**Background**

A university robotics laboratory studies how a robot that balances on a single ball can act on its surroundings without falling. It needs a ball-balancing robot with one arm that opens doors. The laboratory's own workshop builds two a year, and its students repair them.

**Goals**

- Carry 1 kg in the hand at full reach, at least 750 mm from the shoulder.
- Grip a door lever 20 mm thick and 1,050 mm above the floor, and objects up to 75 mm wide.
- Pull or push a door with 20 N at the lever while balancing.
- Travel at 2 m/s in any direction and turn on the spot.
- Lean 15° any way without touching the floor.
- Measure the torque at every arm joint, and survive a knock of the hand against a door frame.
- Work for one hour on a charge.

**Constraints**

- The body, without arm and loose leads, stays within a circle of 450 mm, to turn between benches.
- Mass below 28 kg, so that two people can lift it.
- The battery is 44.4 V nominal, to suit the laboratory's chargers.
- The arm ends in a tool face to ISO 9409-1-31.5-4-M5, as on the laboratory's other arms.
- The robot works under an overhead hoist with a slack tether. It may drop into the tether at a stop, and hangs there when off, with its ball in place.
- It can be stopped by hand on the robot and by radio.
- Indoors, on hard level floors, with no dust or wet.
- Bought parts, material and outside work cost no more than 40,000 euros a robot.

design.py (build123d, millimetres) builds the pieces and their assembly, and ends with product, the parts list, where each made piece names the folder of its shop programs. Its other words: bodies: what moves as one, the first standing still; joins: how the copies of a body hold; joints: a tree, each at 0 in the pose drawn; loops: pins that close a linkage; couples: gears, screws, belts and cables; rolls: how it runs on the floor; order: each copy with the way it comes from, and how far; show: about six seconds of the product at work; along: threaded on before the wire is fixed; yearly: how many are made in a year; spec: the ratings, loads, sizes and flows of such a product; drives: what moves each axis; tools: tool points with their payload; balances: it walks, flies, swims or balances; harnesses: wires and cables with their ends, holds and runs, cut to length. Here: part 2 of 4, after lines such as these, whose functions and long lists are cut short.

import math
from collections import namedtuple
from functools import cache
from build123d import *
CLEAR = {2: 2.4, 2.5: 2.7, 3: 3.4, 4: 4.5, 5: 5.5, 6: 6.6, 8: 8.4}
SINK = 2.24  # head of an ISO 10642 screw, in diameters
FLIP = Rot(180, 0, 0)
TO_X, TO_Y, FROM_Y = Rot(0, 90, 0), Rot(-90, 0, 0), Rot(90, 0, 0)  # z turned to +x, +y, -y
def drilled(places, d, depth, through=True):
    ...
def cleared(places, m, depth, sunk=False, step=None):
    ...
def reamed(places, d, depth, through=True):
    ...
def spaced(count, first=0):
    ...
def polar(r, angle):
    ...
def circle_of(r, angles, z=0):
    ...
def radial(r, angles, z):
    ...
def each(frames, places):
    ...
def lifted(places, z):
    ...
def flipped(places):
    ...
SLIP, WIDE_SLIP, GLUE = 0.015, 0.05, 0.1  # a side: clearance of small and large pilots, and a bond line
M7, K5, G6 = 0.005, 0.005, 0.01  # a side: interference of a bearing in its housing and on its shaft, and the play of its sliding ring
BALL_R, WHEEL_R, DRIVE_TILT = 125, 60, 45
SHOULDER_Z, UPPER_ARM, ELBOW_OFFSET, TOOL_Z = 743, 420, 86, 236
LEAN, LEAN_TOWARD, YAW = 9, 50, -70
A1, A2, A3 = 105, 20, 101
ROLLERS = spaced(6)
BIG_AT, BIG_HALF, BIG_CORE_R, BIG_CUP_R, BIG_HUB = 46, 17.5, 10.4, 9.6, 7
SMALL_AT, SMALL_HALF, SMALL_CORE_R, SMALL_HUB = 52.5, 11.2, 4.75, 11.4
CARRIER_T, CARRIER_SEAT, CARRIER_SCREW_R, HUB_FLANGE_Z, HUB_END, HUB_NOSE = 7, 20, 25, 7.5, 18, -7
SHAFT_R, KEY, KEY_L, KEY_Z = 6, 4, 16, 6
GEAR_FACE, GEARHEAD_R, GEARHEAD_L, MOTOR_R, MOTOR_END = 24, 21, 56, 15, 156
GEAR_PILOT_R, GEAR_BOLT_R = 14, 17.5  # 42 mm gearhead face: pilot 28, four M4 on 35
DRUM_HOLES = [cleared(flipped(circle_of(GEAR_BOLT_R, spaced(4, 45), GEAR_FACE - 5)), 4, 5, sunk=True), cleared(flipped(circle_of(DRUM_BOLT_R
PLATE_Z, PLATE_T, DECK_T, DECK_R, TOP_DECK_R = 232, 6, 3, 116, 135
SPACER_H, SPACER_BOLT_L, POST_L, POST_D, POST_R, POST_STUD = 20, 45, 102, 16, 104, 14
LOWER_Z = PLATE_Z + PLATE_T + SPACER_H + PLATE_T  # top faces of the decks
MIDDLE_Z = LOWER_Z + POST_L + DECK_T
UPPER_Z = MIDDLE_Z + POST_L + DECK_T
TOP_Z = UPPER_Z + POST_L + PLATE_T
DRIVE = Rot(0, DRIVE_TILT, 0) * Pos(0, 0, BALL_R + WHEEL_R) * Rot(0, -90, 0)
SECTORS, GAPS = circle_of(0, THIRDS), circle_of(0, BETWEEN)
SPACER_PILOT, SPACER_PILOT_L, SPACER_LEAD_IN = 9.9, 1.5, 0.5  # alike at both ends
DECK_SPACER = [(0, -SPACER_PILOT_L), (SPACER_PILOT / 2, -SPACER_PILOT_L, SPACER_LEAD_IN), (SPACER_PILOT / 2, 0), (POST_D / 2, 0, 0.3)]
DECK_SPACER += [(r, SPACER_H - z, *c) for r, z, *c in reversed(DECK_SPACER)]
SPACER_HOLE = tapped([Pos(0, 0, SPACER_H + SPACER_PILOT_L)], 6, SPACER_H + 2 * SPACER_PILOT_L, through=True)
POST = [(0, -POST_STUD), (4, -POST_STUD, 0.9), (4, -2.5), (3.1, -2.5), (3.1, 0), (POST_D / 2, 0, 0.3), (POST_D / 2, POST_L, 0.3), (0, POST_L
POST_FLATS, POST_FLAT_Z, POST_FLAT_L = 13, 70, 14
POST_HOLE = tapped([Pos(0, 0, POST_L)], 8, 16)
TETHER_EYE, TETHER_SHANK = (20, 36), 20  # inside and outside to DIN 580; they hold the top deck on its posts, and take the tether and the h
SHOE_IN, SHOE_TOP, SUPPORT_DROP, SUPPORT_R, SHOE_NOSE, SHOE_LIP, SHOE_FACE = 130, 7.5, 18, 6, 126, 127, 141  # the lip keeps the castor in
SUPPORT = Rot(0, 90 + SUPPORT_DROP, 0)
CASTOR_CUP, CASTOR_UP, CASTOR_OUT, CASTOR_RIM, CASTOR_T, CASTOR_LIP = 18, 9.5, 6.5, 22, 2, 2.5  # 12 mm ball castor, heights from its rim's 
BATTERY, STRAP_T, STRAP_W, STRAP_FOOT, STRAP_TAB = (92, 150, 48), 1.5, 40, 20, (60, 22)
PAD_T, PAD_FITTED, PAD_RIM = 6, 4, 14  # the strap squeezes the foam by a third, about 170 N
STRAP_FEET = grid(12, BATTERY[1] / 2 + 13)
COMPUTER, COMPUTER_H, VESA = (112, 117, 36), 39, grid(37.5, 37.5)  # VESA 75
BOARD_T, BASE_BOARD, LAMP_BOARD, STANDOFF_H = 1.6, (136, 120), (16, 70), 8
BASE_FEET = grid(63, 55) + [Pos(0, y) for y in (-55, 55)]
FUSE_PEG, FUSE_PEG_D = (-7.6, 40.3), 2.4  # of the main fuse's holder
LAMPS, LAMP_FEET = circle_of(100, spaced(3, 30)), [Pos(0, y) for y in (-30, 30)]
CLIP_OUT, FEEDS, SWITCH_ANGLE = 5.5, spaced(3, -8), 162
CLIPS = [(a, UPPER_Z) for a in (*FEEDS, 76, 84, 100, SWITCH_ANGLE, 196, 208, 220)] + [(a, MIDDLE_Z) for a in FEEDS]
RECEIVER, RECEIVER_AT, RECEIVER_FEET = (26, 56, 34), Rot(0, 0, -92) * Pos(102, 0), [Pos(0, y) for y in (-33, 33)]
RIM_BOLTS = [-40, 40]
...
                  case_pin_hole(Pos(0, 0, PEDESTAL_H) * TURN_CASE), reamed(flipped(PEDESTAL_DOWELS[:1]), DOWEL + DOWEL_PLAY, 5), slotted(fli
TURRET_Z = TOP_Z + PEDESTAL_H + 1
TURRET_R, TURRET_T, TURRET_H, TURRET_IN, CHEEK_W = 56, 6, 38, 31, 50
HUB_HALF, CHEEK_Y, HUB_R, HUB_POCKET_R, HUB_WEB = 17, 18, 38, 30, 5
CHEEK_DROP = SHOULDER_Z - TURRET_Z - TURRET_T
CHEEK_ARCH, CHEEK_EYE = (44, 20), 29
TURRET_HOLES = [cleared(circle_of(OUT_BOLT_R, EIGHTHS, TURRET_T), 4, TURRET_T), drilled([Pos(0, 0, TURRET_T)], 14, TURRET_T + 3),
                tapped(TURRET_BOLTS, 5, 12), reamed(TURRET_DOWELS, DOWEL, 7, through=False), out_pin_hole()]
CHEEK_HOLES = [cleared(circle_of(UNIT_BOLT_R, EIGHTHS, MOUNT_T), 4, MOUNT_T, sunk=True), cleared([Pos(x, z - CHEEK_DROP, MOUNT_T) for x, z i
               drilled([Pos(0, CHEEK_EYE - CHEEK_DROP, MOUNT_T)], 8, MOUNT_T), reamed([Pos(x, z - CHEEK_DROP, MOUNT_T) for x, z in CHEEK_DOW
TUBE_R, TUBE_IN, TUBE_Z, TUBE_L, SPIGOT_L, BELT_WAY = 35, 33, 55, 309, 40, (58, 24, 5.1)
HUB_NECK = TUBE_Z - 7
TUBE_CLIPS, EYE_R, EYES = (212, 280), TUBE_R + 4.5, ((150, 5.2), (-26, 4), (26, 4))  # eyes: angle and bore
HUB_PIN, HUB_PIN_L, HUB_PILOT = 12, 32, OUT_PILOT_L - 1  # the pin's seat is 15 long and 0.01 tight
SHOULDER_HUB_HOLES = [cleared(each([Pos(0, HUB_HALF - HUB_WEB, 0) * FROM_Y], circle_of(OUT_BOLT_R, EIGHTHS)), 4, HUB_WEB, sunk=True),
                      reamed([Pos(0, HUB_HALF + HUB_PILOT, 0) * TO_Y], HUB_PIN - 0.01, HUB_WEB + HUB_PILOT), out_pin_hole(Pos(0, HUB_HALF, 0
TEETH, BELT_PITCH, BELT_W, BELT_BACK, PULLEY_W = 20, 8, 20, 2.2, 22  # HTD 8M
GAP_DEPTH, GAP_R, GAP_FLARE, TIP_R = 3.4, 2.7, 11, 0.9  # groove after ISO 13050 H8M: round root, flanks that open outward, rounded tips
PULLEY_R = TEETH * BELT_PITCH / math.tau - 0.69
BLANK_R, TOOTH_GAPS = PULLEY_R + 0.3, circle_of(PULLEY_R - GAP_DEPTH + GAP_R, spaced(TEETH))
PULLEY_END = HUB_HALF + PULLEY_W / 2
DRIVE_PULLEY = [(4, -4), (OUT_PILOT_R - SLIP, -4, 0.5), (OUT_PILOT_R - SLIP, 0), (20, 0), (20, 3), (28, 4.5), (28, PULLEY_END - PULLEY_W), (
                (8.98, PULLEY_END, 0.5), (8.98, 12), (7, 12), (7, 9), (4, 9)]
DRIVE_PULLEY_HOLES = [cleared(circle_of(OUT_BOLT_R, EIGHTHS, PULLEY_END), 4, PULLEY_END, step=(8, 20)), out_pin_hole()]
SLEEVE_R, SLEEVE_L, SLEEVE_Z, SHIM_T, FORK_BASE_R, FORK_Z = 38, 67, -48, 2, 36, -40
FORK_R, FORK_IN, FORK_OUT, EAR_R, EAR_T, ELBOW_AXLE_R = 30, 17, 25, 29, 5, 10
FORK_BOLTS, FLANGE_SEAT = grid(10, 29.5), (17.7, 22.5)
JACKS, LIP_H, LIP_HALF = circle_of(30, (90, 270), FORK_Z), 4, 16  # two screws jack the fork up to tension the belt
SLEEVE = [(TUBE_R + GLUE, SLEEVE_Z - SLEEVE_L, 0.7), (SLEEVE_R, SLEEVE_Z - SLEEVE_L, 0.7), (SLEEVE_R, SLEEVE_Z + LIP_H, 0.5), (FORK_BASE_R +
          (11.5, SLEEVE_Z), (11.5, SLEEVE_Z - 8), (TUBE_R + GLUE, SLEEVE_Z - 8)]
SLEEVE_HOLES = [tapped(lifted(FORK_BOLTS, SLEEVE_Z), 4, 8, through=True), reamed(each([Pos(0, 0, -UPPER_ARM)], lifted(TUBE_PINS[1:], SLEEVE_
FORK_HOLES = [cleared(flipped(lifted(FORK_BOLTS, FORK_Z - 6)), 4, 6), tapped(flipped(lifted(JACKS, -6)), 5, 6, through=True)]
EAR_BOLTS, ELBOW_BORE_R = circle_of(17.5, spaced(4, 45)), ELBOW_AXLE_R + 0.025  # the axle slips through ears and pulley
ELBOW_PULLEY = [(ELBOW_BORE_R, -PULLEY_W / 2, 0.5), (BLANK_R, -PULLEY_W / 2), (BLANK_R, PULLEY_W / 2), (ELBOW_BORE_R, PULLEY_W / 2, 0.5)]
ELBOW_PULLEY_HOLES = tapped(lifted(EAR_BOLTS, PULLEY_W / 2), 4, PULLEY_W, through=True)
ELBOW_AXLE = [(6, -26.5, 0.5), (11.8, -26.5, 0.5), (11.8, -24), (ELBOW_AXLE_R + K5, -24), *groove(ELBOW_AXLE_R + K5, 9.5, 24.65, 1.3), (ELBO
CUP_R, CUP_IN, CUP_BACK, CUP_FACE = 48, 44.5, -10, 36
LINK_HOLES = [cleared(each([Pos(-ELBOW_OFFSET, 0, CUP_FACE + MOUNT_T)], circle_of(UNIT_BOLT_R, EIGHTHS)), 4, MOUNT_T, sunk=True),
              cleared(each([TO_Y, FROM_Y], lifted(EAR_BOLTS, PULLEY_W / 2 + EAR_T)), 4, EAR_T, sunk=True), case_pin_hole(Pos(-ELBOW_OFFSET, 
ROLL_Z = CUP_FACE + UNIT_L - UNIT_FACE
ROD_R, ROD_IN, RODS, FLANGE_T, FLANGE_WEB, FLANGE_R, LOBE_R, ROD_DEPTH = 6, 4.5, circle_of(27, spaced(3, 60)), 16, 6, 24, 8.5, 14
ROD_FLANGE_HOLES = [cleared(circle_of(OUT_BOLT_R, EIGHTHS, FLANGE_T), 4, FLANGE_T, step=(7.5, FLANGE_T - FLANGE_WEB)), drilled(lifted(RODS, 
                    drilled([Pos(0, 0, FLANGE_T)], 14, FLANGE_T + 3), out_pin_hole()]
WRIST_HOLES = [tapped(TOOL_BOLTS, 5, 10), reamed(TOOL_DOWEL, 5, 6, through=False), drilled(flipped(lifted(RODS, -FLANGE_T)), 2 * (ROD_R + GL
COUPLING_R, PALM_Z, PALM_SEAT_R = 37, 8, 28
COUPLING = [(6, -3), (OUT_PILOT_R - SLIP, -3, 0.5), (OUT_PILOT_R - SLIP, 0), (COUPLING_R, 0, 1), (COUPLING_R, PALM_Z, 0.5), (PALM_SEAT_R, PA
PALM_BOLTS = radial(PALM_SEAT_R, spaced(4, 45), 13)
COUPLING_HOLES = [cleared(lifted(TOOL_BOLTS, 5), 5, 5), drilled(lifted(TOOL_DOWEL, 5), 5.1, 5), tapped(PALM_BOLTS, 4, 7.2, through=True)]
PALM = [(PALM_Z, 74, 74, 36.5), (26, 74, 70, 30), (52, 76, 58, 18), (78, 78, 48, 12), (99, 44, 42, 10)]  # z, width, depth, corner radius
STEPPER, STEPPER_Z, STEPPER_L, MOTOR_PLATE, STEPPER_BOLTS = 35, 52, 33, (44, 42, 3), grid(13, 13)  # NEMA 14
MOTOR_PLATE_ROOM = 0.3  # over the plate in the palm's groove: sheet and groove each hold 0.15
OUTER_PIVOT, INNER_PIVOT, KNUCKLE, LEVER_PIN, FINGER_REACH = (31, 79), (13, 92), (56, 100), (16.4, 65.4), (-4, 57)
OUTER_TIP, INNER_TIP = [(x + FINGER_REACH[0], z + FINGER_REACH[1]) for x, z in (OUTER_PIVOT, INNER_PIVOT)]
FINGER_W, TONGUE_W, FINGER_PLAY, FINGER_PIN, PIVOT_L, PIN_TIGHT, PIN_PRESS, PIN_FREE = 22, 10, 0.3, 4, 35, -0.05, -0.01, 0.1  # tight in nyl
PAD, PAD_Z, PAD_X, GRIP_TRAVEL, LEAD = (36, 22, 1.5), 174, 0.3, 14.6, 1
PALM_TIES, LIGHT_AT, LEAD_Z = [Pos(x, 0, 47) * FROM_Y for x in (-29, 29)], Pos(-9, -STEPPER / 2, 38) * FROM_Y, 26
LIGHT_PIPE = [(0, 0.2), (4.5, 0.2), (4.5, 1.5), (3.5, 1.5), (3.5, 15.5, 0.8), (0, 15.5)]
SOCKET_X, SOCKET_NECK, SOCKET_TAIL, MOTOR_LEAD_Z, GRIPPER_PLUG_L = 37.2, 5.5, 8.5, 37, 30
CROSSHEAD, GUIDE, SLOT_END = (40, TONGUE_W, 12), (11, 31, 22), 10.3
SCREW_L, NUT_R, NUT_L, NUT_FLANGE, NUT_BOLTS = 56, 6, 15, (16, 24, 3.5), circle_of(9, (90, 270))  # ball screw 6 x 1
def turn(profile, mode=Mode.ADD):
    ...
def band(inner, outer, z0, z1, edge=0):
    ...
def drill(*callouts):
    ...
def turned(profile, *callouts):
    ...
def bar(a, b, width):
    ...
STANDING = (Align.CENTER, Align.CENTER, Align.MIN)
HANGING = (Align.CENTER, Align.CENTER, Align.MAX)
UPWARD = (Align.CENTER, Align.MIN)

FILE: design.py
def make_deck_spacer():
    with BuildPart() as spacer:
        turn(DECK_SPACER)
        drill(SPACER_HOLE)
        chamfer(spacer.edges().filter_by(GeomType.CIRCLE).group_by(SortBy.RADIUS)[0], SPACER_LEAD_IN)
    return spacer.part


def make_post():
    with BuildPart() as post:
        turn(POST)
        with Locations(*[(side * (POST_FLATS + POST_D) / 2, 0, POST_FLAT_Z) for side in (-1, 1)]):
            Box(POST_D, POST_D, POST_FLAT_L, mode=Mode.SUBTRACT)
        drill(POST_HOLE)
    return post.part


TAB_SPAN, STRAP_SPAN, STRAP_H = BATTERY[0] + 1, BATTERY[1] + 1, BATTERY[2] + PAD_FITTED


def make_battery_strap():
    x, y, t = (TAB_SPAN + STRAP_T) / 2, (STRAP_SPAN + STRAP_T) / 2, STRAP_T
    with BuildPart() as strap:
        with BuildSketch(Plane.YZ):
            with BuildLine() as middle:
                FilletPolyline((-y - STRAP_FOOT, t / 2), (-y, t / 2), (-y, STRAP_H + t / 2), (y, STRAP_H + t / 2), (y, t / 2), (y + STRAP_FOOT, t / 2), radius=1.5 * t)
            trace(middle.edges(), t)
        extrude(amount=STRAP_W / 2, both=True)
        with BuildSketch(Plane.XZ):  # two tabs stop the pack fore and aft
            with BuildLine() as across:
                FilletPolyline((-x, STRAP_H - STRAP_TAB[1]), (-x, STRAP_H + t / 2), (x, STRAP_H + t / 2), (x, STRAP_H - STRAP_TAB[1]), radius=1.5 * t)
            trace(across.edges(), t)
        extrude(amount=STRAP_TAB[0] / 2, both=True)
        drill(cleared(lifted(STRAP_FEET, t), 3, t))
    return strap.part


def make_battery_pad():
    with BuildPart() as pad:
        with BuildSketch():
            RectangleRounded(BATTERY[0], BATTERY[1] - 10, 6)
            RectangleRounded(BATTERY[0] - 2 * PAD_RIM, BATTERY[1] - 10 - 2 * PAD_RIM, 6, mode=Mode.SUBTRACT)
        extrude(amount=PAD_T)
    return pad.part


def make_pedestal():
    return turned(PEDESTAL, *PEDESTAL_HOLES)


# ================================================================ shell
def within(points, wall=SHELL_WALL):
    return [(r - wall, z) for r, z in points]


SKIRT_INSERTS = PANEL_BOLTS[:2]
RIM_INSERTS = [PANEL_BOLTS[2], Rot(0, 0, -120) * PANEL_BOLTS[3]]


def make_skirt_segment():
    inside = within(SKIRT[:3]) + [(LIP_R - 3, RING_Z)]
    with BuildPart() as skirt:
        with BuildSketch(Plane.XZ.rotated((0, 0, SEAM))):
            with BuildLine():
                Spline(*SKIRT)
                Polyline(SKIRT[-1], (LIP_R, RING_Z), (LIP_R, RING_Z + 20), (LIP_R - 3, RING_Z + 20), inside[-1])
                Spline(*inside)
                Line(inside[0], SKIRT[0])
            make_face()
        revolve(axis=Axis.Z, revolution_arc=120 - 2 * SEAM)
        with BuildSketch(*[Plane(p * Pos(0, 0, LOWER_Z) * FROM_Y) for p in SKIRT_BOLTS]):  # lugs that rest on the lower deck
            Polygon((-5, 0), (29, 0), (38, 15), (6, 4), (-5, 4), align=None)
        extrude(amount=7, both=True)
        with Locations(*lifted(SKIRT_INSERTS, -1)):
            Cylinder(5, 6.5, align=HANGING)
        with Locations(*[s * DRIVE * Pos(0, 0, 20) for s in SECTORS[:2]]):  # arches over the drives
            Cylinder(ARCH_R, 70, align=STANDING, mode=Mode.SUBTRACT)
        drill(drilled(SKIRT_INSERTS, 4, 7.5), cleared(lifted(SKIRT_BOLTS, LOWER_Z + 4), 3, 4))
    return skirt.part


@cache
def make_lattice_panel():
    with BuildPart() as panel:
        with BuildSketch(Plane.XZ.rotated((0, 0, SEAM))):
            with BuildLine():
                Spline(*PANEL_RING)
                Polyline(*PANEL_WAIST, (TAB_R, PANEL_WAIST[1][1]), (TAB_R, TAB_Z), (LIP_R, PANEL_WAIST[0][1]), (LIP_R, RING_Z), PANEL_RING[0])
            make_face()
        revolve(axis=Axis.Z, revolution_arc=120 - 2 * SEAM)
        r = (PANEL_WAIST[0][0] + PANEL_WAIST[1][0]) / 2
        for window in WINDOWS:
            middle = sum(a for a, _ in window) / len(window)
            with BuildSketch(Plane.YZ.rotated((0, 0, middle)).offset(r)) as opening:
                Polygon(*[(r * math.sin(math.radians(a - middle)), z) for a, z in window], align=None)
                fillet(opening.vertices(), 1.2)
            extrude(amount=20, both=True, mode=Mode.SUBTRACT)
        drill(cleared(lifted(PANEL_BOLTS, 10), 3, 11, step=(6.5, 7)))
    return panel.part


def make_stop_panel():
    with BuildPart() as panel:
        add(make_lattice_panel())
        with Locations(STOP_AT):  # flat seat of the stop button
            Cylinder(20, 10, align=HANGING)
        with BuildSketch(Plane.XZ.rotated((0, 0, STOP_ANGLE))):  # forked struts lead a blow on the button into two decks
            for side, deck in ((1, UPPER_Z), (-1, MIDDLE_Z)):
                bar((DECK_R + 3, deck - DECK_T / 2), (STOP_R - 7, STOP_Z + 17.5 * side), STRUT_W)
                with Locations((DECK_R + 0.3, deck - DECK_T / 2)):
                    RectangleRounded(8, 10, 1)
                    Rectangle(8, DECK_T + 1, align=(Align.MAX, Align.CENTER), mode=Mode.SUBTRACT)
        extrude(amount=STRUT_W / 2, both=True)
        drill(drilled([STOP_AT], 16.2, 9), drilled([STOP_AT * Pos(0, 0, -10) * FLIP], 30, 7, through=False))
    return panel.part


def make_rim_segment():
    inside = within(RIM[:2]) + [(RIM[2][0] - 4, TOP_Z)]
    with BuildPart() as rim:
        with BuildSketch(Plane.XZ.rotated((0, 0, SEAM - 60))):
            with BuildLine():
                ThreePointArc(*RIM)
                RadiusArc(RIM[2], (RIM[2][0] - 3, TOP_Z + RIM_T), -3)
                Polyline((RIM[2][0] - 3, TOP_Z + RIM_T), (RIM_IN, TOP_Z + RIM_T), (RIM_IN, TOP_Z), inside[2])
                ThreePointArc(*inside)
                Line(inside[0], RIM[0])
            make_face()
        revolve(axis=Axis.Z, revolution_arc=120 - 2 * SEAM)
        with BuildSketch(Plane.XZ.rotated((0, 0, -8))):  # tab behind the panels' seam
            Polygon((TAB_R - 7, TAB_Z), (TAB_R, TAB_Z), (TAB_R, BAND_Z + 0.5), (165, BAND_Z + 0.5), (167, BAND_Z + 24), (TAB_R - 7, BAND_Z + 4), align=None)
        revolve(axis=Axis.Z, revolution_arc=16)
        drill(drilled(RIM_INSERTS, 4, 7.5), cleared(circle_of(RIM_BOLT_R, RIM_BOLTS, TOP_Z + RIM_T), 3, RIM_T))
    return rim.part


# ================================================================ joint unit
def fin_gaps():
    with BuildSketch() as gaps:
        Circle(UNIT_R + 6)
        Circle(CAN_R, mode=Mode.SUBTRACT)
        with Locations(*circle_of(UNIT_R, [a for a in FINS if all(abs(a - b) > 15 for b in SOCKET_ANGLES)])):
            Rectangle(UNIT_R, FIN_T, mode=Mode.SUBTRACT)
        fillet([v for v in gaps.vertices() if math.hypot(v.X, v.Y) < CAN_R + 1], 2.1)
    return gaps.sketch


def rear_pockets():
    with BuildSketch() as pockets:
        Circle(REAR_POCKET[1])
        Circle(REAR_POCKET[0], mode=Mode.SUBTRACT)
        with Locations(*circle_of(CAN_R, SIXTHS)):
            Rectangle(CAN_R, REAR_RIB, mode=Mode.SUBTRACT)
        fillet(pockets.vertices(), 3.2)
    return pockets.sketch


def plug_windows():
    with BuildSketch() as windows:
        with Locations(*circle_of(SOCKET_R, SOCKET_ANGLES)):
            RectangleRounded(*PLUG_WINDOW)
    return windows.sketch


def make_rear_housing():
    gaps, windows, pockets = fin_gaps(), plug_windows(), Pos(0, 0, REAR_Z) * rear_pockets()
    with BuildPart() as housing:
        turn(REAR_HOUSING)
        turn(band(*WINDING_ROOM, 7), Mode.SUBTRACT)
        extrude(gaps, FIN_Z, mode=Mode.SUBTRACT)
        extrude(pockets, REAR_END, mode=Mode.SUBTRACT)
        extrude(windows, REAR_Z, mode=Mode.SUBTRACT)
        with Locations(*BOARD_BOLTS):
            Cylinder(BOARD_BOSS_R, BOARD_Z - REAR_END, align=HANGING)
        drill(*REAR_HOLES)
    return housing.part


def make_middle_housing():
    return turned(MIDDLE_HOUSING, *MIDDLE_HOLES)


def reader_bay():
    middle = CenterArc((0, 0), READER_BAY[0], -READER_HALF, 2 * READER_HALF)
    with BuildSketch(Plane(OUT_READER)) as bay:
        SlotArc(middle, READER_BAY[1])
    return bay.sketch


def make_front_cover():
    bay = reader_bay()
    with BuildPart() as cover:
        turn(FRONT_COVER)
        extrude(bay, COVER_Z - SPIGOT_Z, dir=(0, 0, -1), mode=Mode.SUBTRACT)
        with Locations(*circle_of(COVER_NOTCH[0], DUCT_ANGLES[1:], COVER_Z)):
            Cylinder(COVER_NOTCH[1], COVER_Z - SPIGOT_Z, align=HANGING, mode=Mode.SUBTRACT)
        drill(*COVER_HOLES)
    return cover.part


def make_input_shaft():
    return turned(INPUT_SHAFT)


def make_bearing_carrier():
    return turned(BEARING_CARRIER, BEARING_CARRIER_HOLES)


def spring_arms():
    with BuildSketch() as arms:
        Circle(ARM_HUB_R)
        Rectangle(2 * UNIT_R, ARM_W, rotation=sum(LUG_ANGLES) / 2)
        fillet([v for v in arms.vertices() if math.hypot(v.X, v.Y) < ARM_HUB_R + 1], 6)
    return arms.sketch


def make_intermediate_shaft():
    arms = spring_arms()
    with BuildPart() as shaft:
        turn(INTERMEDIATE_SHAFT)
        extrude(arms, UNIT_L, mode=Mode.INTERSECT)
        drill(*INTERMEDIATE_HOLES)
    return shaft.part

def make_spiral_spring():
    def flank(angle, side):
        return polar(SLOT_START + SLOT_PITCH * angle / 360 + side * SLOT_W / 2, angle + half)

    tip = LUG_ANGLES[1] + 8
    with BuildPart() as spring:
        with BuildSketch(Plane.XY.offset(SPRING_Z)):
            with BuildLine():
                for half in (0, 180):
                    rise = SLOT_TURN - 30
                    Spline(*[flank(a, -1) for a in range(0, rise + 1, 10)])
                    RadiusArc(flank(0, 1), flank(0, -1), SLOT_W / 2 + 1e-6)
                    Spline(*[flank((tip + 180) * k / 40, 1) for k in range(41)])
                    Line(flank(rise, -1), polar(LUG_OUT, half + LUG_ANGLES[0] - 8))
                    CenterArc((0, 0), LUG_OUT, half + LUG_ANGLES[0] - 8, tip - LUG_ANGLES[0] + 8)
                    Line(polar(LUG_OUT, half + tip + 180), flank(tip + 180, 1))
            make_face()
            Circle(SPRING_BORE / 2, mode=Mode.SUBTRACT)
        extrude(amount=SPRING_W)
        drill(*SPRING_HOLES)
    return spring.part


def make_output_axle():
    return turned(OUTPUT_AXLE, *AXLE_HOLES)


JOINT_BOARD_FEET = lifted(BOARD_BOLTS, -BOARD_Z)
JOINT_BOARD_PINS = [*[[(frame * pin, d + 0.2) for pin, d in SOCKET_PINS] for frame in circle_of(SOCKET_R, SOCKET_ANGLES)],  # place and hole: both sockets, phases, sensors
                    [(pin, 1.6) for pin in PHASE_PINS], [(pin, 0.8) for pin in HALL_PINS]]


def make_joint_board():
    with BuildPart() as board:
        with BuildSketch():
            Circle(JOINT_BOARD_R)
            Circle(JOINT_BOARD_IN, mode=Mode.SUBTRACT)
            for place, d in sum(JOINT_BOARD_PINS, [(foot, CLEAR[2.5]) for foot in JOINT_BOARD_FEET]):
                with Locations(place):
                    Circle(d / 2, mode=Mode.SUBTRACT)
        extrude(amount=BOARD_T)
    return board.part


def square_board(size, feet):
    with BuildPart() as board:
        with BuildSketch():
            Rectangle(*size)
            with Locations(*feet):
                Circle(1.6, mode=Mode.SUBTRACT)
        extrude(amount=BOARD_T)
    return board.part


def make_base_board():
    with BuildPart() as board:
        add(square_board(BASE_BOARD, BASE_FEET))
        with Locations(FUSE_PEG):
            Hole(FUSE_PEG_D / 2)
    return board.part


def make_lamp_board():
    return square_board(LAMP_BOARD, LAMP_FEET)


# ================================================================ arm
def make_turret():
    with BuildPart() as turret:
        turn([(0, -3), (OUT_PILOT_R - SLIP, -3, 0.4), (OUT_PILOT_R - SLIP, 0), (TURRET_R, 0), (TURRET_R, TURRET_T), (0, TURRET_T)])
        with BuildSketch(Plane.XY.offset(TURRET_T)):
            with GridLocations(CHEEK_W + TURRET_IN, 0, 2, 1):
                RectangleRounded(CHEEK_W - TURRET_IN, 2 * CHEEK_Y, 2)
        extrude(amount=TURRET_H - TURRET_T)
        drill(*TURRET_HOLES)
    return turret.part


def make_shoulder_cheek():
    with BuildPart() as cheek:
        with BuildSketch():
            Circle(UNIT_R)
            Polygon((-CHEEK_W, -CHEEK_DROP), (CHEEK_W, -CHEEK_DROP), (CHEEK_W, TURRET_H - TURRET_T - CHEEK_DROP), polar(UNIT_R, 5), polar(UNIT_R, 175), (-CHEEK_W, TURRET_H - TURRET_T - CHEEK_DROP), align=None)
            Circle(NOSE_R, mode=Mode.SUBTRACT)
            with Locations((0, -CHEEK_DROP)):  # cable way
                RectangleRounded(CHEEK_ARCH[0], 2 * CHEEK_ARCH[1], 12, mode=Mode.SUBTRACT)
        extrude(amount=MOUNT_T)
        chamfer([e for e in cheek.edges().filter_by(GeomType.CIRCLE) if abs(e.radius - NOSE_R) < 0.01], 0.5)
        drill(*CHEEK_HOLES)
    return cheek.part


def belt_way():
    with BuildSketch() as opening:
        RectangleRounded(*BELT_WAY)
    return opening.sketch


def make_shoulder_hub():
    with BuildPart() as hub:
        with BuildSketch(Plane.XZ):
            Circle(HUB_R)
            Polygon(polar(HUB_R, 4), (TUBE_R, HUB_NECK), (-TUBE_R, HUB_NECK), polar(HUB_R, 176), align=None)
        extrude(amount=HUB_HALF, both=True)
        turn([(0, HUB_NECK), (TUBE_R, HUB_NECK), (TUBE_R, TUBE_Z), (TUBE_IN - GLUE, TUBE_Z), (TUBE_IN - GLUE, TUBE_Z + SPIGOT_L, 0.5), (30.5, TUBE_Z + SPIGOT_L), (30.5, TUBE_Z), (0, TUBE_Z)])
        with Locations(Pos(0, HUB_HALF, 0) * TO_Y):
            Cylinder(OUT_PILOT_R - SLIP, HUB_PILOT, align=STANDING)
        chamfer(hub.edges().filter_by(GeomType.CIRCLE).filter_by(lambda e: abs(e.radius - OUT_PILOT_R) < 0.1).sort_by(Axis.Y)[-1], 0.5)
        with BuildSketch(Plane.XZ.offset(HUB_WEB - HUB_HALF)) as room:  # for the pulley
            Circle(HUB_POCKET_R)
            Rectangle(2 * HUB_POCKET_R, HUB_NECK - 4, align=UPWARD)
            fillet(room.vertices().group_by(Axis.Y)[-1], 6.2)
        extrude(amount=2 * HUB_HALF, mode=Mode.SUBTRACT)
        with BuildSketch():
            RectangleRounded(*BELT_WAY)
        extrude(amount=TUBE_Z, mode=Mode.SUBTRACT)
        drill(*SHOULDER_HUB_HOLES)
    return hub.part


def make_tube_clip():
    with BuildPart() as clip:
        with BuildSketch():
            Circle(TUBE_R + 1.3)
            for angle, bore in EYES:
                with Locations(*circle_of(EYE_R, [angle])):
                    SlotCenterPoint((-2, 0), (0, 0), bore + 2.4)
                    Circle(bore / 2, mode=Mode.SUBTRACT)
                    Rectangle(bore, 0.7 * bore, align=(Align.MIN, Align.CENTER), mode=Mode.SUBTRACT)  # the cable snaps in
            Circle(TUBE_R + GLUE, mode=Mode.SUBTRACT)
        extrude(amount=2.5, both=True)
    return clip.part


def tooth_gaps():
    """All that is cut from a pulley's blank."""
    root = Vector(polar(GAP_R, 90 + GAP_FLARE))
    mouth = root + Vector(polar(GAP_DEPTH, GAP_FLARE))
    with BuildSketch() as gaps:
        Circle(PULLEY_R + 2 * GAP_DEPTH)
        Circle(PULLEY_R, mode=Mode.SUBTRACT)
        with Locations(*TOOTH_GAPS):
            Circle(GAP_R)
            Polygon((root.X, -root.Y), (mouth.X, -mouth.Y), mouth, root, align=None)
        fillet([v for v in gaps.vertices() if abs(math.hypot(v.X, v.Y) - PULLEY_R) < 0.01], TIP_R)
    return gaps.sketch


def pulley(blank, first, *callouts):
    gaps = Pos(0, 0, first) * tooth_gaps()
    with BuildPart() as wheel:
        turn(blank)
        extrude(gaps, PULLEY_W, dir=(0, 0, 1), mode=Mode.SUBTRACT)
        drill(*callouts)
    return wheel.part


def make_drive_pulley():
    return pulley(DRIVE_PULLEY, PULLEY_END - PULLEY_W, *DRIVE_PULLEY_HOLES)


def make_elbow_pulley():
    return pulley(ELBOW_PULLEY, -PULLEY_W / 2, ELBOW_PULLEY_HOLES)


def make_tube_sleeve():
    with BuildPart() as sleeve:
        turn(SLEEVE)
        with BuildSketch():
            RectangleRounded(*BELT_WAY)
        extrude(amount=SLEEVE_Z - 9, mode=Mode.SUBTRACT)
        with Locations(*circle_of(LIP_HALF + SLEEVE_R, (90, 270), SLEEVE_Z)):  # the shims' ways in
            Box(2 * SLEEVE_R, 2 * SLEEVE_R, LIP_H, align=STANDING, mode=Mode.SUBTRACT)
        drill(*SLEEVE_HOLES)
    return sleeve.part


def make_tension_shim():  # slid in under the jacked fork; its thickness is picked for 750 N in each strand
    with BuildPart() as shim:
        with BuildSketch():
            Circle(SLEEVE_R - 0.5)
            with Locations((0, LIP_HALF + 0.3)):
                Rectangle(2 * FORK_R, SLEEVE_R, align=UPWARD, mode=Mode.INTERSECT)
            for place, m in ((FORK_BOLTS[1], 4), (JACKS[0], 5), (FORK_BOLTS[3], 4)):
                x, y, _ = place.position
                SlotCenterPoint((x, 0), (x, y), CLEAR[m], mode=Mode.SUBTRACT)
        extrude(amount=SHIM_T)
    return shim.part


def make_elbow_fork():
    with BuildPart() as fork:
        turn(band(0, FORK_BASE_R, SLEEVE_Z + SHIM_T, FORK_Z))
        with BuildSketch(Plane.XZ.offset(FORK_IN), Plane.XZ.offset(-FORK_OUT)):
            Circle(FORK_R)
            Rectangle(2 * FORK_R, -FORK_Z, align=(Align.CENTER, Align.MAX))
        extrude(amount=FORK_OUT - FORK_IN)
        Cylinder(FORK_BASE_R, 4 * FORK_R, mode=Mode.INTERSECT)
        with Locations(TO_Y):  # seats of two flanged 6804
            Cylinder(16 - M7, 2 * FORK_OUT, mode=Mode.SUBTRACT)
        with Locations(*lifted([TO_Y, FROM_Y], FLANGE_SEAT[1])):
            Cylinder(FLANGE_SEAT[0], 5, align=STANDING, mode=Mode.SUBTRACT)
        with BuildSketch(Plane.XY.offset(FORK_Z)):
            RectangleRounded(*BELT_WAY)
        extrude(amount=-7, mode=Mode.SUBTRACT)
        drill(*FORK_HOLES)
    return fork.part


def make_elbow_axle():
    return turned(ELBOW_AXLE)


def make_elbow_link():
    with BuildPart() as link:
        with BuildSketch() as plan:  # the ears are the belt's flanges too
            with Locations((-ELBOW_OFFSET, 0)):
                Circle(CUP_R)
                with GridLocations(0, PULLEY_W + EAR_T, 1, 2):
                    Rectangle(ELBOW_OFFSET + EAR_R + 1, EAR_T, align=(Align.MIN, Align.CENTER))
            fillet([v for v in plan.vertices() if -CUP_R < v.X < 0 and abs(v.Y) > 1], 8.2)
        extrude(amount=CUP_R, both=True)
        with BuildSketch(Plane.XZ) as side:
            Polygon((-2 * ELBOW_OFFSET, CUP_BACK), (-33, CUP_BACK), polar(EAR_R, 230), polar(EAR_R, 70), (-33, CUP_FACE + MOUNT_T), (-2 * ELBOW_OFFSET, CUP_FACE + MOUNT_T), align=None)
            fillet([v for v in side.vertices() if v.X == -33], 8.2)
            Circle(EAR_R)
        extrude(amount=2 * CUP_R, both=True, mode=Mode.INTERSECT)
        with Locations((-ELBOW_OFFSET, 0, CUP_BACK)):
            Cylinder(CUP_IN, CUP_FACE - CUP_BACK, align=STANDING, mode=Mode.SUBTRACT)
            Cylinder(NOSE_R, UNIT_L, align=STANDING, mode=Mode.SUBTRACT)
        with Locations(TO_Y):
            Cylinder(ELBOW_BORE_R, 2 * FORK_IN, mode=Mode.SUBTRACT)
        drill(*LINK_HOLES)
    return link.part


def trefoil():
    with BuildSketch() as outline:
        Circle(FLANGE_R)
        with Locations(*RODS):
            Circle(LOBE_R)
        fillet([v for v in outline.vertices() if abs(math.hypot(v.X, v.Y) - FLANGE_R) < 0.01 and abs(v.Y) > 0.01], 6)
    return outline.sketch


def make_rod_flange():
    outline = trefoil()
    with BuildPart() as flange:
        extrude(outline, FLANGE_T)
        turn([(0, -3), (OUT_PILOT_R - SLIP, -3, 0.4), (OUT_PILOT_R - SLIP, 0), (0, 0)])
        drill(*ROD_FLANGE_HOLES)
    return flange.part


def make_wrist_flange():
    outline = trefoil()
    with BuildPart() as flange:
        extrude(outline, -FLANGE_T)
        Hole(OUT_PILOT_R)
        chamfer([e for e in flange.edges().filter_by(GeomType.CIRCLE) if abs(e.radius - OUT_PILOT_R) < 0.01 and e.center().Z > -1], 0.5)
        drill(*WRIST_HOLES)
    return flange.part


# ================================================================ gripper
def pins_at(points, y):
    return [Pos(x, y, z) * TO_Y for x, z in points]


FINGERS = circle_of(0, (0, 180))
PIVOTS = [(side * x, z) for side in (1, -1) for x, z in (OUTER_PIVOT, INNER_PIVOT)]


def pin_holes(points, width, fit):
    return reamed(pins_at(points, width / 2), FINGER_PIN + fit, width)


OUTER_LINK_HOLES = [pin_holes([LEVER_PIN, OUTER_TIP], FINGER_W, PIN_PRESS), pin_holes([OUTER_PIVOT], FINGER_W, PIN_FREE)]
INNER_LINK_HOLES = [pin_holes([INNER_TIP], FINGER_W, PIN_PRESS), pin_holes([INNER_PIVOT], FINGER_W, PIN_FREE)]
FINGERTIP_HOLES = pin_holes([INNER_TIP, OUTER_TIP], TONGUE_W, PIN_FREE)
LINK_ROOM = FINGER_W / 2 + FINGER_PLAY
FRONT_PIVOT_HOLES = reamed(pins_at(PIVOTS, -LINK_ROOM), FINGER_PIN + PIN_FREE, PIVOT_L / 2 - LINK_ROOM, through=False)
BACK_PIVOT_HOLES = reamed(flipped(pins_at(PIVOTS, LINK_ROOM)), FINGER_PIN + PIN_TIGHT, PIVOT_L / 2 - LINK_ROOM, through=False)


def make_gripper_coupling():
    return turned(COUPLING, *COUPLING_HOLES)


@cache
def palm():
    with BuildPart() as body:
        for z, width, depth, corner in PALM:
            with BuildSketch(Plane.XY.offset(z)):
                RectangleRounded(width, depth, corner)
        loft()
        Cylinder(PALM_SEAT_R, 19, align=STANDING, mode=Mode.SUBTRACT)
        Box(STEPPER + 3, STEPPER + 3, STEPPER_Z + 6, align=STANDING, mode=Mode.SUBTRACT)
        with Locations((0, 0, STEPPER_Z)):
            Box(MOTOR_PLATE[0] + 0.2, MOTOR_PLATE[1], MOTOR_PLATE[2] + MOTOR_PLATE_ROOM, align=STANDING, mode=Mode.SUBTRACT)
        with BuildSketch(Plane.XZ):  # room for the crosshead and links
            Polygon((-23, 58), (23, 58), (29, 66), (45, 66), (45, 100), (-45, 100), (-45, 66), (-29, 66), align=None)
        extrude(amount=LINK_ROOM, both=True, mode=Mode.SUBTRACT)
        with Locations((0, 0, 58)):  # the crosshead's guide takes a load on one finger off the ball screw
            Box(GUIDE[0] + 0.4, GUIDE[1] + 2 * FINGER_PLAY, GUIDE[2] + GRIP_TRAVEL + 6, align=STANDING, mode=Mode.SUBTRACT)
        with Locations((0, 0, LEAD_Z - 8)):  # room for the socket's hexagon and the motor's wires
            Box(SOCKET_X - SOCKET_NECK + 0.1, 10.3, MOTOR_LEAD_Z - LEAD_Z + 13, align=(Align.MIN, Align.CENTER, Align.MIN), mode=Mode.SUBTRACT)
        drill(cleared(lifted(PALM_BOLTS, 12), 4, 13, step=(8.2, 6)), drilled(radial(40, [0], LEAD_Z), 8, 22))
    return body.part


def make_palm_front():
    with BuildPart() as half:
        add(palm())
        split(bisect_by=Plane.XZ, keep=Keep.TOP)
        drill(FRONT_PIVOT_HOLES, cleared(lifted(PALM_TIES, 32), 3, 32, step=(6.5, 17)), drilled([LIGHT_AT * Pos(0, 0, 18)], 7.1, 18))
    return half.part


def make_palm_back():
    with BuildPart() as half:
        add(palm())
        split(bisect_by=Plane.XZ, keep=Keep.BOTTOM)
        drill(BACK_PIVOT_HOLES, drilled(PALM_TIES, 4, INSERT_L + 2, through=False))
    return half.part


def fork(pin, root, depth):
    """The floor of the slot round a link's pin, with z pointing out of its end."""
    return Pos(pin[0], 0, pin[1]) * Rot(0, math.degrees(math.atan2(pin[0] - root[0], pin[1] - root[1])), 0) * Pos(0, 0, -depth)


FORK_W = TONGUE_W + 2 * FINGER_PLAY
OUTER_FORKS, INNER_FORKS = [fork(LEVER_PIN, OUTER_PIVOT, 12), fork(OUTER_TIP, KNUCKLE, 9)], [fork(INNER_TIP, INNER_PIVOT, 18)]


def fork_slots(floors):
    with Locations(*floors):
        Box(FINGER_W, FORK_W, 2 * FINGER_W, align=STANDING, mode=Mode.SUBTRACT)


def make_outer_link():
    with BuildPart() as link:
        with BuildSketch(Plane.XZ) as side:
            bar(LEVER_PIN, OUTER_PIVOT, 10)
            bar(OUTER_PIVOT, KNUCKLE, 12)
            bar(KNUCKLE, OUTER_TIP, 12)
            fillet([v for v in side.vertices() if 7 < math.dist((v.X, v.Y), KNUCKLE) < 12], 5.2)
        extrude(amount=FINGER_W / 2, both=True)
        fork_slots(OUTER_FORKS)
        drill(*OUTER_LINK_HOLES)
    return link.part


def make_inner_link():
    with BuildPart() as link:
        with BuildSketch(Plane.XZ):
            bar(INNER_PIVOT, INNER_TIP, 9)
        extrude(amount=FINGER_W / 2, both=True)
        fork_slots(INNER_FORKS)
        drill(*INNER_LINK_HOLES)
    return link.part


def make_fingertip():
    face, low, high = PAD_X + PAD[2], PAD_Z - PAD[0] / 2, PAD_Z + PAD[0] / 2
    with BuildPart() as tip:
        with BuildSketch(Plane.XZ):
            bar(OUTER_TIP, INNER_TIP, 10)
            Polygon((4, INNER_TIP[1]), (24, 143), (14, low), (4, low), align=None)
        extrude(amount=TONGUE_W / 2, both=True)
        with BuildSketch(Plane.XZ):
            Polygon((face, low), (14, low), (face + 5, high), (face, high), align=None)
        extrude(amount=FINGER_W / 2, both=True)
        drill(FINGERTIP_HOLES)
    return tip.part


def make_finger_pad():
    with BuildPart() as pad:
        with BuildSketch():
            RectangleRounded(PAD[0], PAD[1], 2)
        extrude(amount=PAD[2])
    return pad.part


CROSSHEAD_FOOT = Pos(0, 0, -CROSSHEAD[2] / 2)
HORN_GAP = 2 * NUT_R + 0.6
CROSSHEAD_HOLES = [reamed([Pos(0, 0, CROSSHEAD[2] / 2)], 2 * NUT_R, CROSSHEAD[2]), cleared(each([CROSSHEAD_FOOT], lifted(NUT_BOLTS, GUIDE[2])), 3, GUIDE[2])]


def make_crosshead():
    with BuildPart() as crosshead:
        with BuildSketch(Plane.XZ):
            Rectangle(CROSSHEAD[0], CROSSHEAD[2])
            with GridLocations(CROSSHEAD[0], 0, 2, 1):
                SlotCenterToCenter(CROSSHEAD[0] - 2 * SLOT_END, FINGER_PIN + PIN_FREE, mode=Mode.SUBTRACT)
        extrude(amount=CROSSHEAD[1] / 2, both=True)
        with Locations(CROSSHEAD_FOOT):
            Box(*GUIDE, align=STANDING)
        with Locations((0, 0, CROSSHEAD[2] / 2)):
            Box(CROSSHEAD[0], HORN_GAP, GUIDE[2], align=STANDING, mode=Mode.SUBTRACT)
        drill(*CROSSHEAD_HOLES)
    return crosshead.part


def make_motor_plate():
    with BuildPart() as piece:
        with BuildSketch():
            RectangleRounded(MOTOR_PLATE[0], MOTOR_PLATE[1], 2)
            Circle(11.15, mode=Mode.SUBTRACT)
            with Locations(*STEPPER_BOLTS):
                Circle(CLEAR[3] / 2, mode=Mode.SUBTRACT)
        extrude(amount=MOTOR_PLATE[2])
    return piece.part


def make_light_pipe():
    return turned(LIGHT_PIPE)


# ================================================================ bought parts
CAP_HEAD, KEY_SIZE = {2.5: 4.5, 3: 5.5, 4: 7, 5: 8.5}, {2: 1.3, 2.5: 1.5, 3: 2, 4: 2.5, 5: 3, 6: 4, 8: 5}
BUTTON_HEAD = {3: 5.7, 4: 7.6, 5: 9.5, 6: 10.5, 8: 14}
CAP, BUTTON, SUNK, SET = "ISO4762", "ISO7380", "ISO10642", "ISO4026"


@cache
def make_screw(standard, m, length):
    r, key = m / 2, KEY_SIZE[m]
    if standard == CAP:
        head, key = [(r, 0), (CAP_HEAD[m] / 2, 0), (CAP_HEAD[m] / 2, m, m / 10), (0, m)], key + (1 if m == 5 else 0.5)
    elif standard == BUTTON:
        head = [(r, 0), *[(BUTTON_HEAD[m] * u / 2, m * v) for u, v in ((1, 0), (1, 0.08), (0.9, 0.22), (0.42, 0.55), (0, 0.55))]]
    elif standard == SET:
        head, key = [(r, 0), (0, 0)], r
    else:
        head = [(r, r - SINK * r), (SINK * r, 0), (0, 0)]
    with BuildPart() as screw:
        turn([(0, -length), (r, -length, m / 10), *head])
        with BuildSketch(Plane.XY.offset(head[-1][1])):
            RegularPolygon(key / 2, 6, major_radius=False)
        extrude(amount=-0.4 * m, mode=Mode.SUBTRACT)
    return screw.part


@cache
def make_ring(bore, outside, width, edge=0):
    return turned(band(bore / 2, outside / 2, 0, width, edge))


def make_dowel(d, length):
    return make_ring(0, d, length, d / 10)


def make_spring_pin(length):
    with BuildPart() as pin:
        Cylinder(1.5, length, align=HANGING)
        chamfer(pin.edges().filter_by(GeomType.CIRCLE), 0.6, 0.3)
        Hole(0.9)
        Box(0.36, 3, length, align=(Align.CENTER, Align.MAX, Align.MAX), mode=Mode.SUBTRACT)
    return pin.part


def make_inner_ring(bore, outside, width, *_):
    return make_ring(bore, bore + 0.32 * (outside - bore), width, 0.3)


def make_outer_ring(bore, outside, width, *_):
    return make_ring(bore + 0.32 * (outside - bore) + 0.4, outside, width, 0.3)


def make_o_ring(bore, cord):
    with BuildPart() as ring:
        Torus((bore + cord) / 2, cord / 2)
    return ring.part


def make_support_cup():
    middle = SUPPORT_R - CASTOR_OUT
    mouth = math.sqrt(SUPPORT_R**2 - (middle + CASTOR_LIP) ** 2)
    with BuildPart() as cup:
        Cylinder(CASTOR_CUP / 2, CASTOR_UP, align=STANDING)
        fillet(cup.edges().group_by(Axis.Z)[-1], CASTOR_CUP * 0.12)
        Cylinder(CASTOR_RIM / 2, CASTOR_T, align=HANGING)
        Cone(mouth + 0.9, CASTOR_CUP / 2 + 0.5, CASTOR_LIP, align=HANGING)  # the cover that keeps the ball in
        with Locations((0, 0, middle)):
            Sphere(SUPPORT_R + 0.1, mode=Mode.SUBTRACT)
    return cup.part


def make_support_ball():
    with BuildPart() as ball:
        Sphere(SUPPORT_R)
    return ball.part


def hexagon(across, z0, z1):
    extrude(Face(Wire.make_polygon([(*polar(across / math.sqrt(3), a), z0) for a in SIXTHS])), z1 - z0, dir=(0, 0, 1))


def make_nut(m, across, height, collar=0):
    with BuildPart() as nut:
        hexagon(across, 0, height)
        if collar:
            turn([(0, height), (0.47 * across, height), (0.4 * across, height + collar), (0, height + collar)])
        Hole(m / 2)
    return nut.part


def make_spacer_bolt():
    with BuildPart() as bolt:
        hexagon(10, 0, 4)
        turn([(0, -SPACER_BOLT_L), (3, -SPACER_BOLT_L, 0.6), (3, 0), (0, 0)])
    return bolt.part


def make_tether_eye():
    inside, outside = TETHER_EYE
    with BuildPart() as bolt:
        turn([(0, -TETHER_SHANK), (4, -TETHER_SHANK, 0.8), (4, 0), (10, 0), (10, 3), (7, 6), (0, 6)])
        with Locations(Pos(0, 0, outside / 2 + 0.5) * TO_Y):
            Torus((inside + outside) / 4, (outside - inside) / 4)
    return bolt.part


def make_standoff():
    with BuildPart() as standoff:
        hexagon(5.5, 0, STANDOFF_H)
        Cylinder(1.5, 5, align=HANGING)
        drill(drilled([Pos(0, 0, STANDOFF_H)], 3, 6, through=False))
    return standoff.part


def make_shaft_key():
    with BuildPart() as key:
        with BuildSketch(Plane.YZ.offset(SHAFT_R - 2.5)):
            with Locations((0, KEY_Z)):
                SlotOverall(KEY_L, KEY, rotation=90)
        extrude(amount=KEY)
    return key.part


def make_gearmotor():
    with BuildPart() as case:
        turn([(0, GEAR_FACE + 18), (7.55, GEAR_FACE + 18), (7.55, GEAR_FACE - 2), (GEAR_PILOT_R - SLIP, GEAR_FACE - 2, 0.3), (GEAR_PILOT_R - SLIP, GEAR_FACE), (GEARHEAD_R, GEAR_FACE, 0.5),
              (GEARHEAD_R, GEAR_FACE + GEARHEAD_L, 2), (MOTOR_R, GEAR_FACE + GEARHEAD_L), *groove(MOTOR_R, MOTOR_R - 0.5, MOTOR_END - 12, 0.6), (MOTOR_R, MOTOR_END, 1), (0, MOTOR_END)])
        drill(drilled(lifted(DRUM_HOLES[0].places, -5), 4, 9, through=False))
    return case.part


def make_gearmotor_shaft():
    key = make_shaft_key()
    with BuildPart() as shaft:
        turn([(0, HUB_NOSE + 1), (SHAFT_R - 0.01, HUB_NOSE + 1, 0.5), (SHAFT_R - 0.01, HUB_END), (7.5, HUB_END), (7.5, GEAR_FACE + 17.9), (0, GEAR_FACE + 17.9)])
        add(key, mode=Mode.SUBTRACT)
        drill(drilled([Pos(0, 0, HUB_NOSE + 1) * FLIP], 4, 10, through=False))
    return shaft.part


def case(size, feet=(), fins=0):
    """An electronics case on z = 0, with its mounting flange."""
    with BuildPart() as box:
        with BuildSketch():
            RectangleRounded(size[0], size[1], 4)
        extrude(amount=size[2])
        chamfer(box.edges().group_by(Axis.Z)[-1], 1)
        if fins:
            with Locations((size[0] / 2, 0, size[2] / 2)):
                with GridLocations(0, 5, 1, fins):
                    Box(4, 2.5, size[2] - 10, mode=Mode.SUBTRACT)
        if feet:
            with BuildSketch():
                RectangleRounded(16, 2 * feet[1].position.Y + 9, 4)
            extrude(amount=3)
            drill(cleared(lifted(feet, 3), 3, 3))
    return box.part


def make_computer():
    with BuildPart() as computer:
        add(case(COMPUTER, fins=9))
        with Locations(*lifted(VESA, COMPUTER_H)):
            Cylinder(6, 4, align=HANGING)
        drill(drilled(lifted(VESA, COMPUTER_H), 4, 7, through=False))
    return computer.part


def make_stop_receiver():
    with BuildPart() as receiver:
        add(case(RECEIVER, RECEIVER_FEET))
        with Locations(Pos(-6, 12, RECEIVER[2] - 3) * Rot(0, 25, 0)):  # stub aerial
            Cone(6, 4, 32, align=STANDING)
    return receiver.part


def make_stop_button():
    with BuildPart() as button:
        turn([(0, -28), (7.5, -28), (7.5, -10), (8, -10), (8, 0), (10, 0), (10, 5, 1), (6.5, 5), (6.5, 13), (15, 13, 1), (15, 27), (0, 27)])
        fillet(button.edges().group_by(Axis.Z)[-1], 7)
        with Locations((0, -4, -28), (0, 4, -28)):
            Box(2.8, 0.5, 5, align=HANGING)
    return button.part


def make_power_button():
    with BuildPart() as button:
        turn([(0, -26), (7, -26), (7, -15), (8, -15), (8, 0), (9, 0), (9, 2, 0.8), (6, 2), (6, 2.3), (0, 2.3)])
        with Locations(*[(0, y, -26) for y in (-4, 0, 4)]):
            Box(2.8, 0.5, 7, align=HANGING)
    return button.part


def make_power_button_nut():
    with BuildPart() as nut:
        hexagon(18, -5, -2)
        Hole(8.04)
    return nut.part


def make_gland(cable):
    with BuildPart() as gland:
        turn([(0, -8), (6, -8, 0.7), (6, 6), (7.2, 6), (7.2, 21, 3), (0, 21)])
        hexagon(15, 0, 5)
        hexagon(15, 6, 13)
        Hole(cable / 2)
    return gland.part


def make_stator():
    top = STATOR_Z + STACK
    with BuildPart() as stator:
        turn([(18, STATOR_Z - 4, 1), (23.4, STATOR_Z - 4, 1), (23.4, STATOR_Z), (STATOR_R, STATOR_Z, 0.3), (STATOR_R, top), (23.4, top), (23.4, top + 4, 1), (18, top + 4, 1), (18, top), (17.5, top), (17.5, STATOR_Z), (18, STATOR_Z)])
        for pins, d in ((PHASE_PINS, 1.4), (HALL_PINS, 0.6)):
            with Locations(*lifted(pins, top + 4)):
                Cylinder(d / 2, BOARD_Z + BOARD_T + 1 - top - 4, align=STANDING)
    return stator.part


def make_circular_spline():
    return turned(band(25.6, SPLINE_R, SPLINE_Z, SPLINE_END, 0.4), cleared(GEAR_BOLTS, 3, 9))

def make_flexspline():
    return turned([(25.1, SPLINE_Z + 0.5), (25.55, SPLINE_Z + 0.5), (25.55, FLEX_Z - 1, 0.8), (16.3, FLEX_Z - 1), (16.3, FLEX_Z), (10, FLEX_Z, 0.4), (10, FLEX_Z - 2.5), (16.3, FLEX_Z - 2.5),
                   (16.3, FLEX_Z - 1.45), (25.1, FLEX_Z - 1.45, 0.6)], cleared(lifted(FLEX_BOLTS, 2.5), 3, 2.5))


def make_encoder_reader():
    with BuildPart() as reader:
        with BuildSketch(Plane.XZ.rotated((0, 0, -READER_HALF))):
            Polygon(*band(CODE_R + 0.4, 33.1, 0, CODE_T - 0.2), align=None)
        revolve(axis=Axis.Z, revolution_arc=2 * READER_HALF)
        drill(cleared(lifted(READER_BOLTS, CODE_T - 0.2), 2, CODE_T, sunk=True))
    return reader.part


SOCKET_MOUTH = FIN_Z - BOARD_Z + SOCKET_BODY[2]


def plug_nose():
    with BuildSketch(Plane.XY.offset(SOCKET_MOUTH)) as nose:
        Rectangle(SOCKET_BODY[0] - 1.2, SOCKET_BODY[1] - 1.2)
        chamfer(nose.vertices().group_by(Axis.Y)[-1], 1.4)  # the key
    return nose.sketch


def make_joint_socket():  # XT30 (2+2), upright on the board's underside
    nose = plug_nose()
    with BuildPart() as socket:
        with Locations((0, 0, SOCKET_MOUTH)):
            Box(*SOCKET_BODY, align=HANGING)
        extrude(nose, -SOCKET_DEPTH, mode=Mode.SUBTRACT)
        for pin, d in SOCKET_PINS:
            with Locations(Pos(0, 0, FIN_Z - BOARD_Z) * FLIP * pin):
                Cylinder(d / 2, BOARD_T + 1, align=STANDING)
    return socket.part


def make_socket_cap():
    width, length, corner = PLUG_WINDOW
    with BuildPart() as cap:
        for lip, height in ((0, FIN_Z - REAR_Z), (0.8, 2)):
            with BuildSketch():
                RectangleRounded(width + 2 * lip, length + 2 * lip, corner + lip)
            extrude(amount=height)
    return cap.part


def make_joint_plug():  # its moulded body fills the housing's window, which so takes the cable's pull
    nose, (width, length, corner) = plug_nose(), PLUG_WINDOW
    with BuildPart() as plug:
        with BuildSketch(Plane.XY.offset(SOCKET_MOUTH)):
            RectangleRounded(width - 0.3, length - 0.3, corner)
        extrude(amount=PLUG_H + 5.5 - SOCKET_MOUTH)
        chamfer(plug.edges().group_by(Axis.Z)[-1], 1)
        extrude(nose, -SOCKET_DEPTH)
        with Locations(Pos(0, 0, PLUG_H) * TO_X):
            Cone(4.4, 3.8, PLUG_L, align=STANDING)
    return plug.part


def make_gripper_socket():  # M8, IEC 61076-2-104; the palm's halves close round its neck and key its hexagon
    with BuildPart() as socket:
        turn([(0, -SOCKET_TAIL), (4, -SOCKET_TAIL), (4, 0), (5.5, 0), (5.5, 2, 0.5), (4, 2), (4, 7, 0.5), (0, 7)])
        hexagon(10, -SOCKET_NECK - 2.5, -SOCKET_NECK)
    return socket.part


def make_charge_plug():  # XT60 in its grip cap
    with BuildPart() as plug:
        with BuildSketch():
            RectangleRounded(20, 12, 2)
        extrude(amount=-18)
        chamfer(plug.edges().group_by(Axis.Z)[-1], 1.5)
        with BuildSketch() as nose:
            Rectangle(15.5, 8.2)
            chamfer(nose.vertices().group_by(Axis.X)[-1], 2.6)
        extrude(amount=-27)
        drill(drilled(flipped(circle_of(3.6, (0, 180), -27)), 3.5, 8, through=False))
    return plug.part


def make_edge_clip():
    with BuildPart() as clip:
        with BuildSketch(Plane.XZ):
            Polygon((-9, -3), (0, -4.5), (CLIP_OUT, -4.5), (CLIP_OUT, 4.5), (0, 4.5), (-9, 3), align=None)
            Rectangle(10, DECK_T, align=(Align.MAX, Align.CENTER), mode=Mode.SUBTRACT)
            with Locations((CLIP_OUT - 2.5, 0)):
                Rectangle(2, 6, mode=Mode.SUBTRACT)
        extrude(amount=3, both=True)
    return clip.part


def make_belt():
    with BuildPart() as belt:
        with BuildSketch(Plane.XZ):
            with Locations((0, UPPER_ARM / 2)):
                SlotCenterToCenter(UPPER_ARM, 2 * (PULLEY_R + BELT_BACK), rotation=90)
                SlotCenterToCenter(UPPER_ARM, 2 * PULLEY_R, rotation=90, mode=Mode.SUBTRACT)
        extrude(amount=BELT_W / 2, both=True)
    return belt.part


def make_circlip():
    with BuildPart() as clip:
        with BuildSketch():
            Circle(11.8)
            Circle(9.5, mode=Mode.SUBTRACT)
            Rectangle(3, 24, align=UPWARD, mode=Mode.SUBTRACT)
        extrude(amount=1.2)
    return clip.part


def make_ball_nut():
    flats, across, thick = NUT_FLANGE
    with BuildPart() as nut:
        turn([(3.03, -thick), (across / 2, -thick), (across / 2, 0), (NUT_R - SLIP, 0), (NUT_R - SLIP, NUT_L - thick, 0.5), (3.03, NUT_L - thick)])
        Box(flats, 2 * across, 2 * NUT_L, mode=Mode.INTERSECT)
        drill(drilled(NUT_BOLTS, 3, thick))
    return nut.part


def make_gripper_motor():
    with BuildPart() as motor:
        Box(STEPPER, STEPPER, STEPPER_L, align=HANGING)
        chamfer(motor.edges().filter_by(Axis.Z), 3)
        Cylinder(11, 2, align=STANDING)
        drill(drilled(STEPPER_BOLTS, 3, 6, through=False), drilled([Pos(0, 0, 2)], 6.1, 22, through=False))
    return motor.part


CENTRE = Pos(0, 0, BALL_R)
BALL, HEADING = CENTRE * Rot(66, 11, 0), CENTRE * Rot(0, 0, YAW + A1)
BODY = CENTRE * Rot(0, 0, LEAN_TOWARD) * Rot(0, LEAN, 0) * Rot(0, 0, YAW - LEAN_TOWARD)
PLATE, LOWER, MIDDLE, UPPER, TOP = [BODY * Pos(0, 0, z) for z in (PLATE_Z + PLATE_T, LOWER_Z, MIDDLE_Z, UPPER_Z, TOP_Z)]
SIDES, RETAINERS = each([BODY], SECTORS), each([BODY], GAPS)
WHEELS, SUPPORTS = each(SIDES, [DRIVE]), each(RETAINERS, [SUPPORT])
LARGE = each(WHEELS, [p * TO_Y for p in circle_of(BIG_AT, ROLLERS)])
CARRIERS = each(WHEELS, circle_of(0, spaced(6, 30)))
SMALL = each(CARRIERS, [Pos(SMALL_AT, 0) * TO_Y])
TURRET = BODY * Pos(0, 0, TURRET_Z) * Rot(0, 0, A1)
SHOULDER = TURRET * Pos(0, 0, SHOULDER_Z - TURRET_Z)
ARM = SHOULDER * Rot(0, A2, 0)
FORK = ARM * Pos(0, 0, UPPER_ARM)
ELBOW = FORK * Rot(0, A3, 0)
FOREARM = ELBOW * Pos(-ELBOW_OFFSET, 0, ROLL_Z)
HAND = ELBOW * Pos(-ELBOW_OFFSET, 0, TOOL_Z)
HANDS, SLIDER = each([HAND], FINGERS), HAND * Pos(0, 0, LEVER_PIN[1])
FAR, NEAR = Pos(0, HUB_HALF, 0) * FROM_Y, Rot(0, 0, 180) * Pos(0, HUB_HALF, 0) * FROM_Y
CHEEKS = lifted([SHOULDER * FAR, SHOULDER * NEAR], UNIT_FACE - UNIT_L)
# the four units, for turn, shoulder, elbow and roll: cases, the first and last turned to suit their cables, and outputs
CASES = lifted([BODY * Pos(0, 0, TURRET_Z) * TURN_CASE, SHOULDER * FAR, SHOULDER * NEAR, FOREARM * ROLL_CASE], -UNIT_L)
OUTPUTS = lifted([TURRET, ARM * FAR, ARM * NEAR, FOREARM], -UNIT_L)
FIXINGS = circle_of(UNIT_BOLT_R, EIGHTHS, UNIT_FACE + MOUNT_T)
ELBOW_BEARINGS = lifted([FORK * TO_Y, FORK * FROM_Y], FORK_IN)
PLUGS, CAPS = [[CASES[unit] * SOCKETS[socket] for unit, socket in used] for used in (PLUGGED, CAPPED)]


def around(r, angle, z, frame=BODY):
    return frame * Rot(0, 0, angle) * Pos(r, 0, z)


EDGES = [around(DECK_R, angle, z - DECK_T / 2) for angle, z in CLIPS]
GRIPPER_SOCKET, CHEEK_GROMMET = HAND * Pos(SOCKET_X, 0, LEAD_Z) * TO_X, TURRET * Pos(0, CHEEK_Y + MOUNT_T, TURRET_T + CHEEK_EYE) * TO_Y
CHARGE_PLUG = Pos(around(212, 74, 368).position)
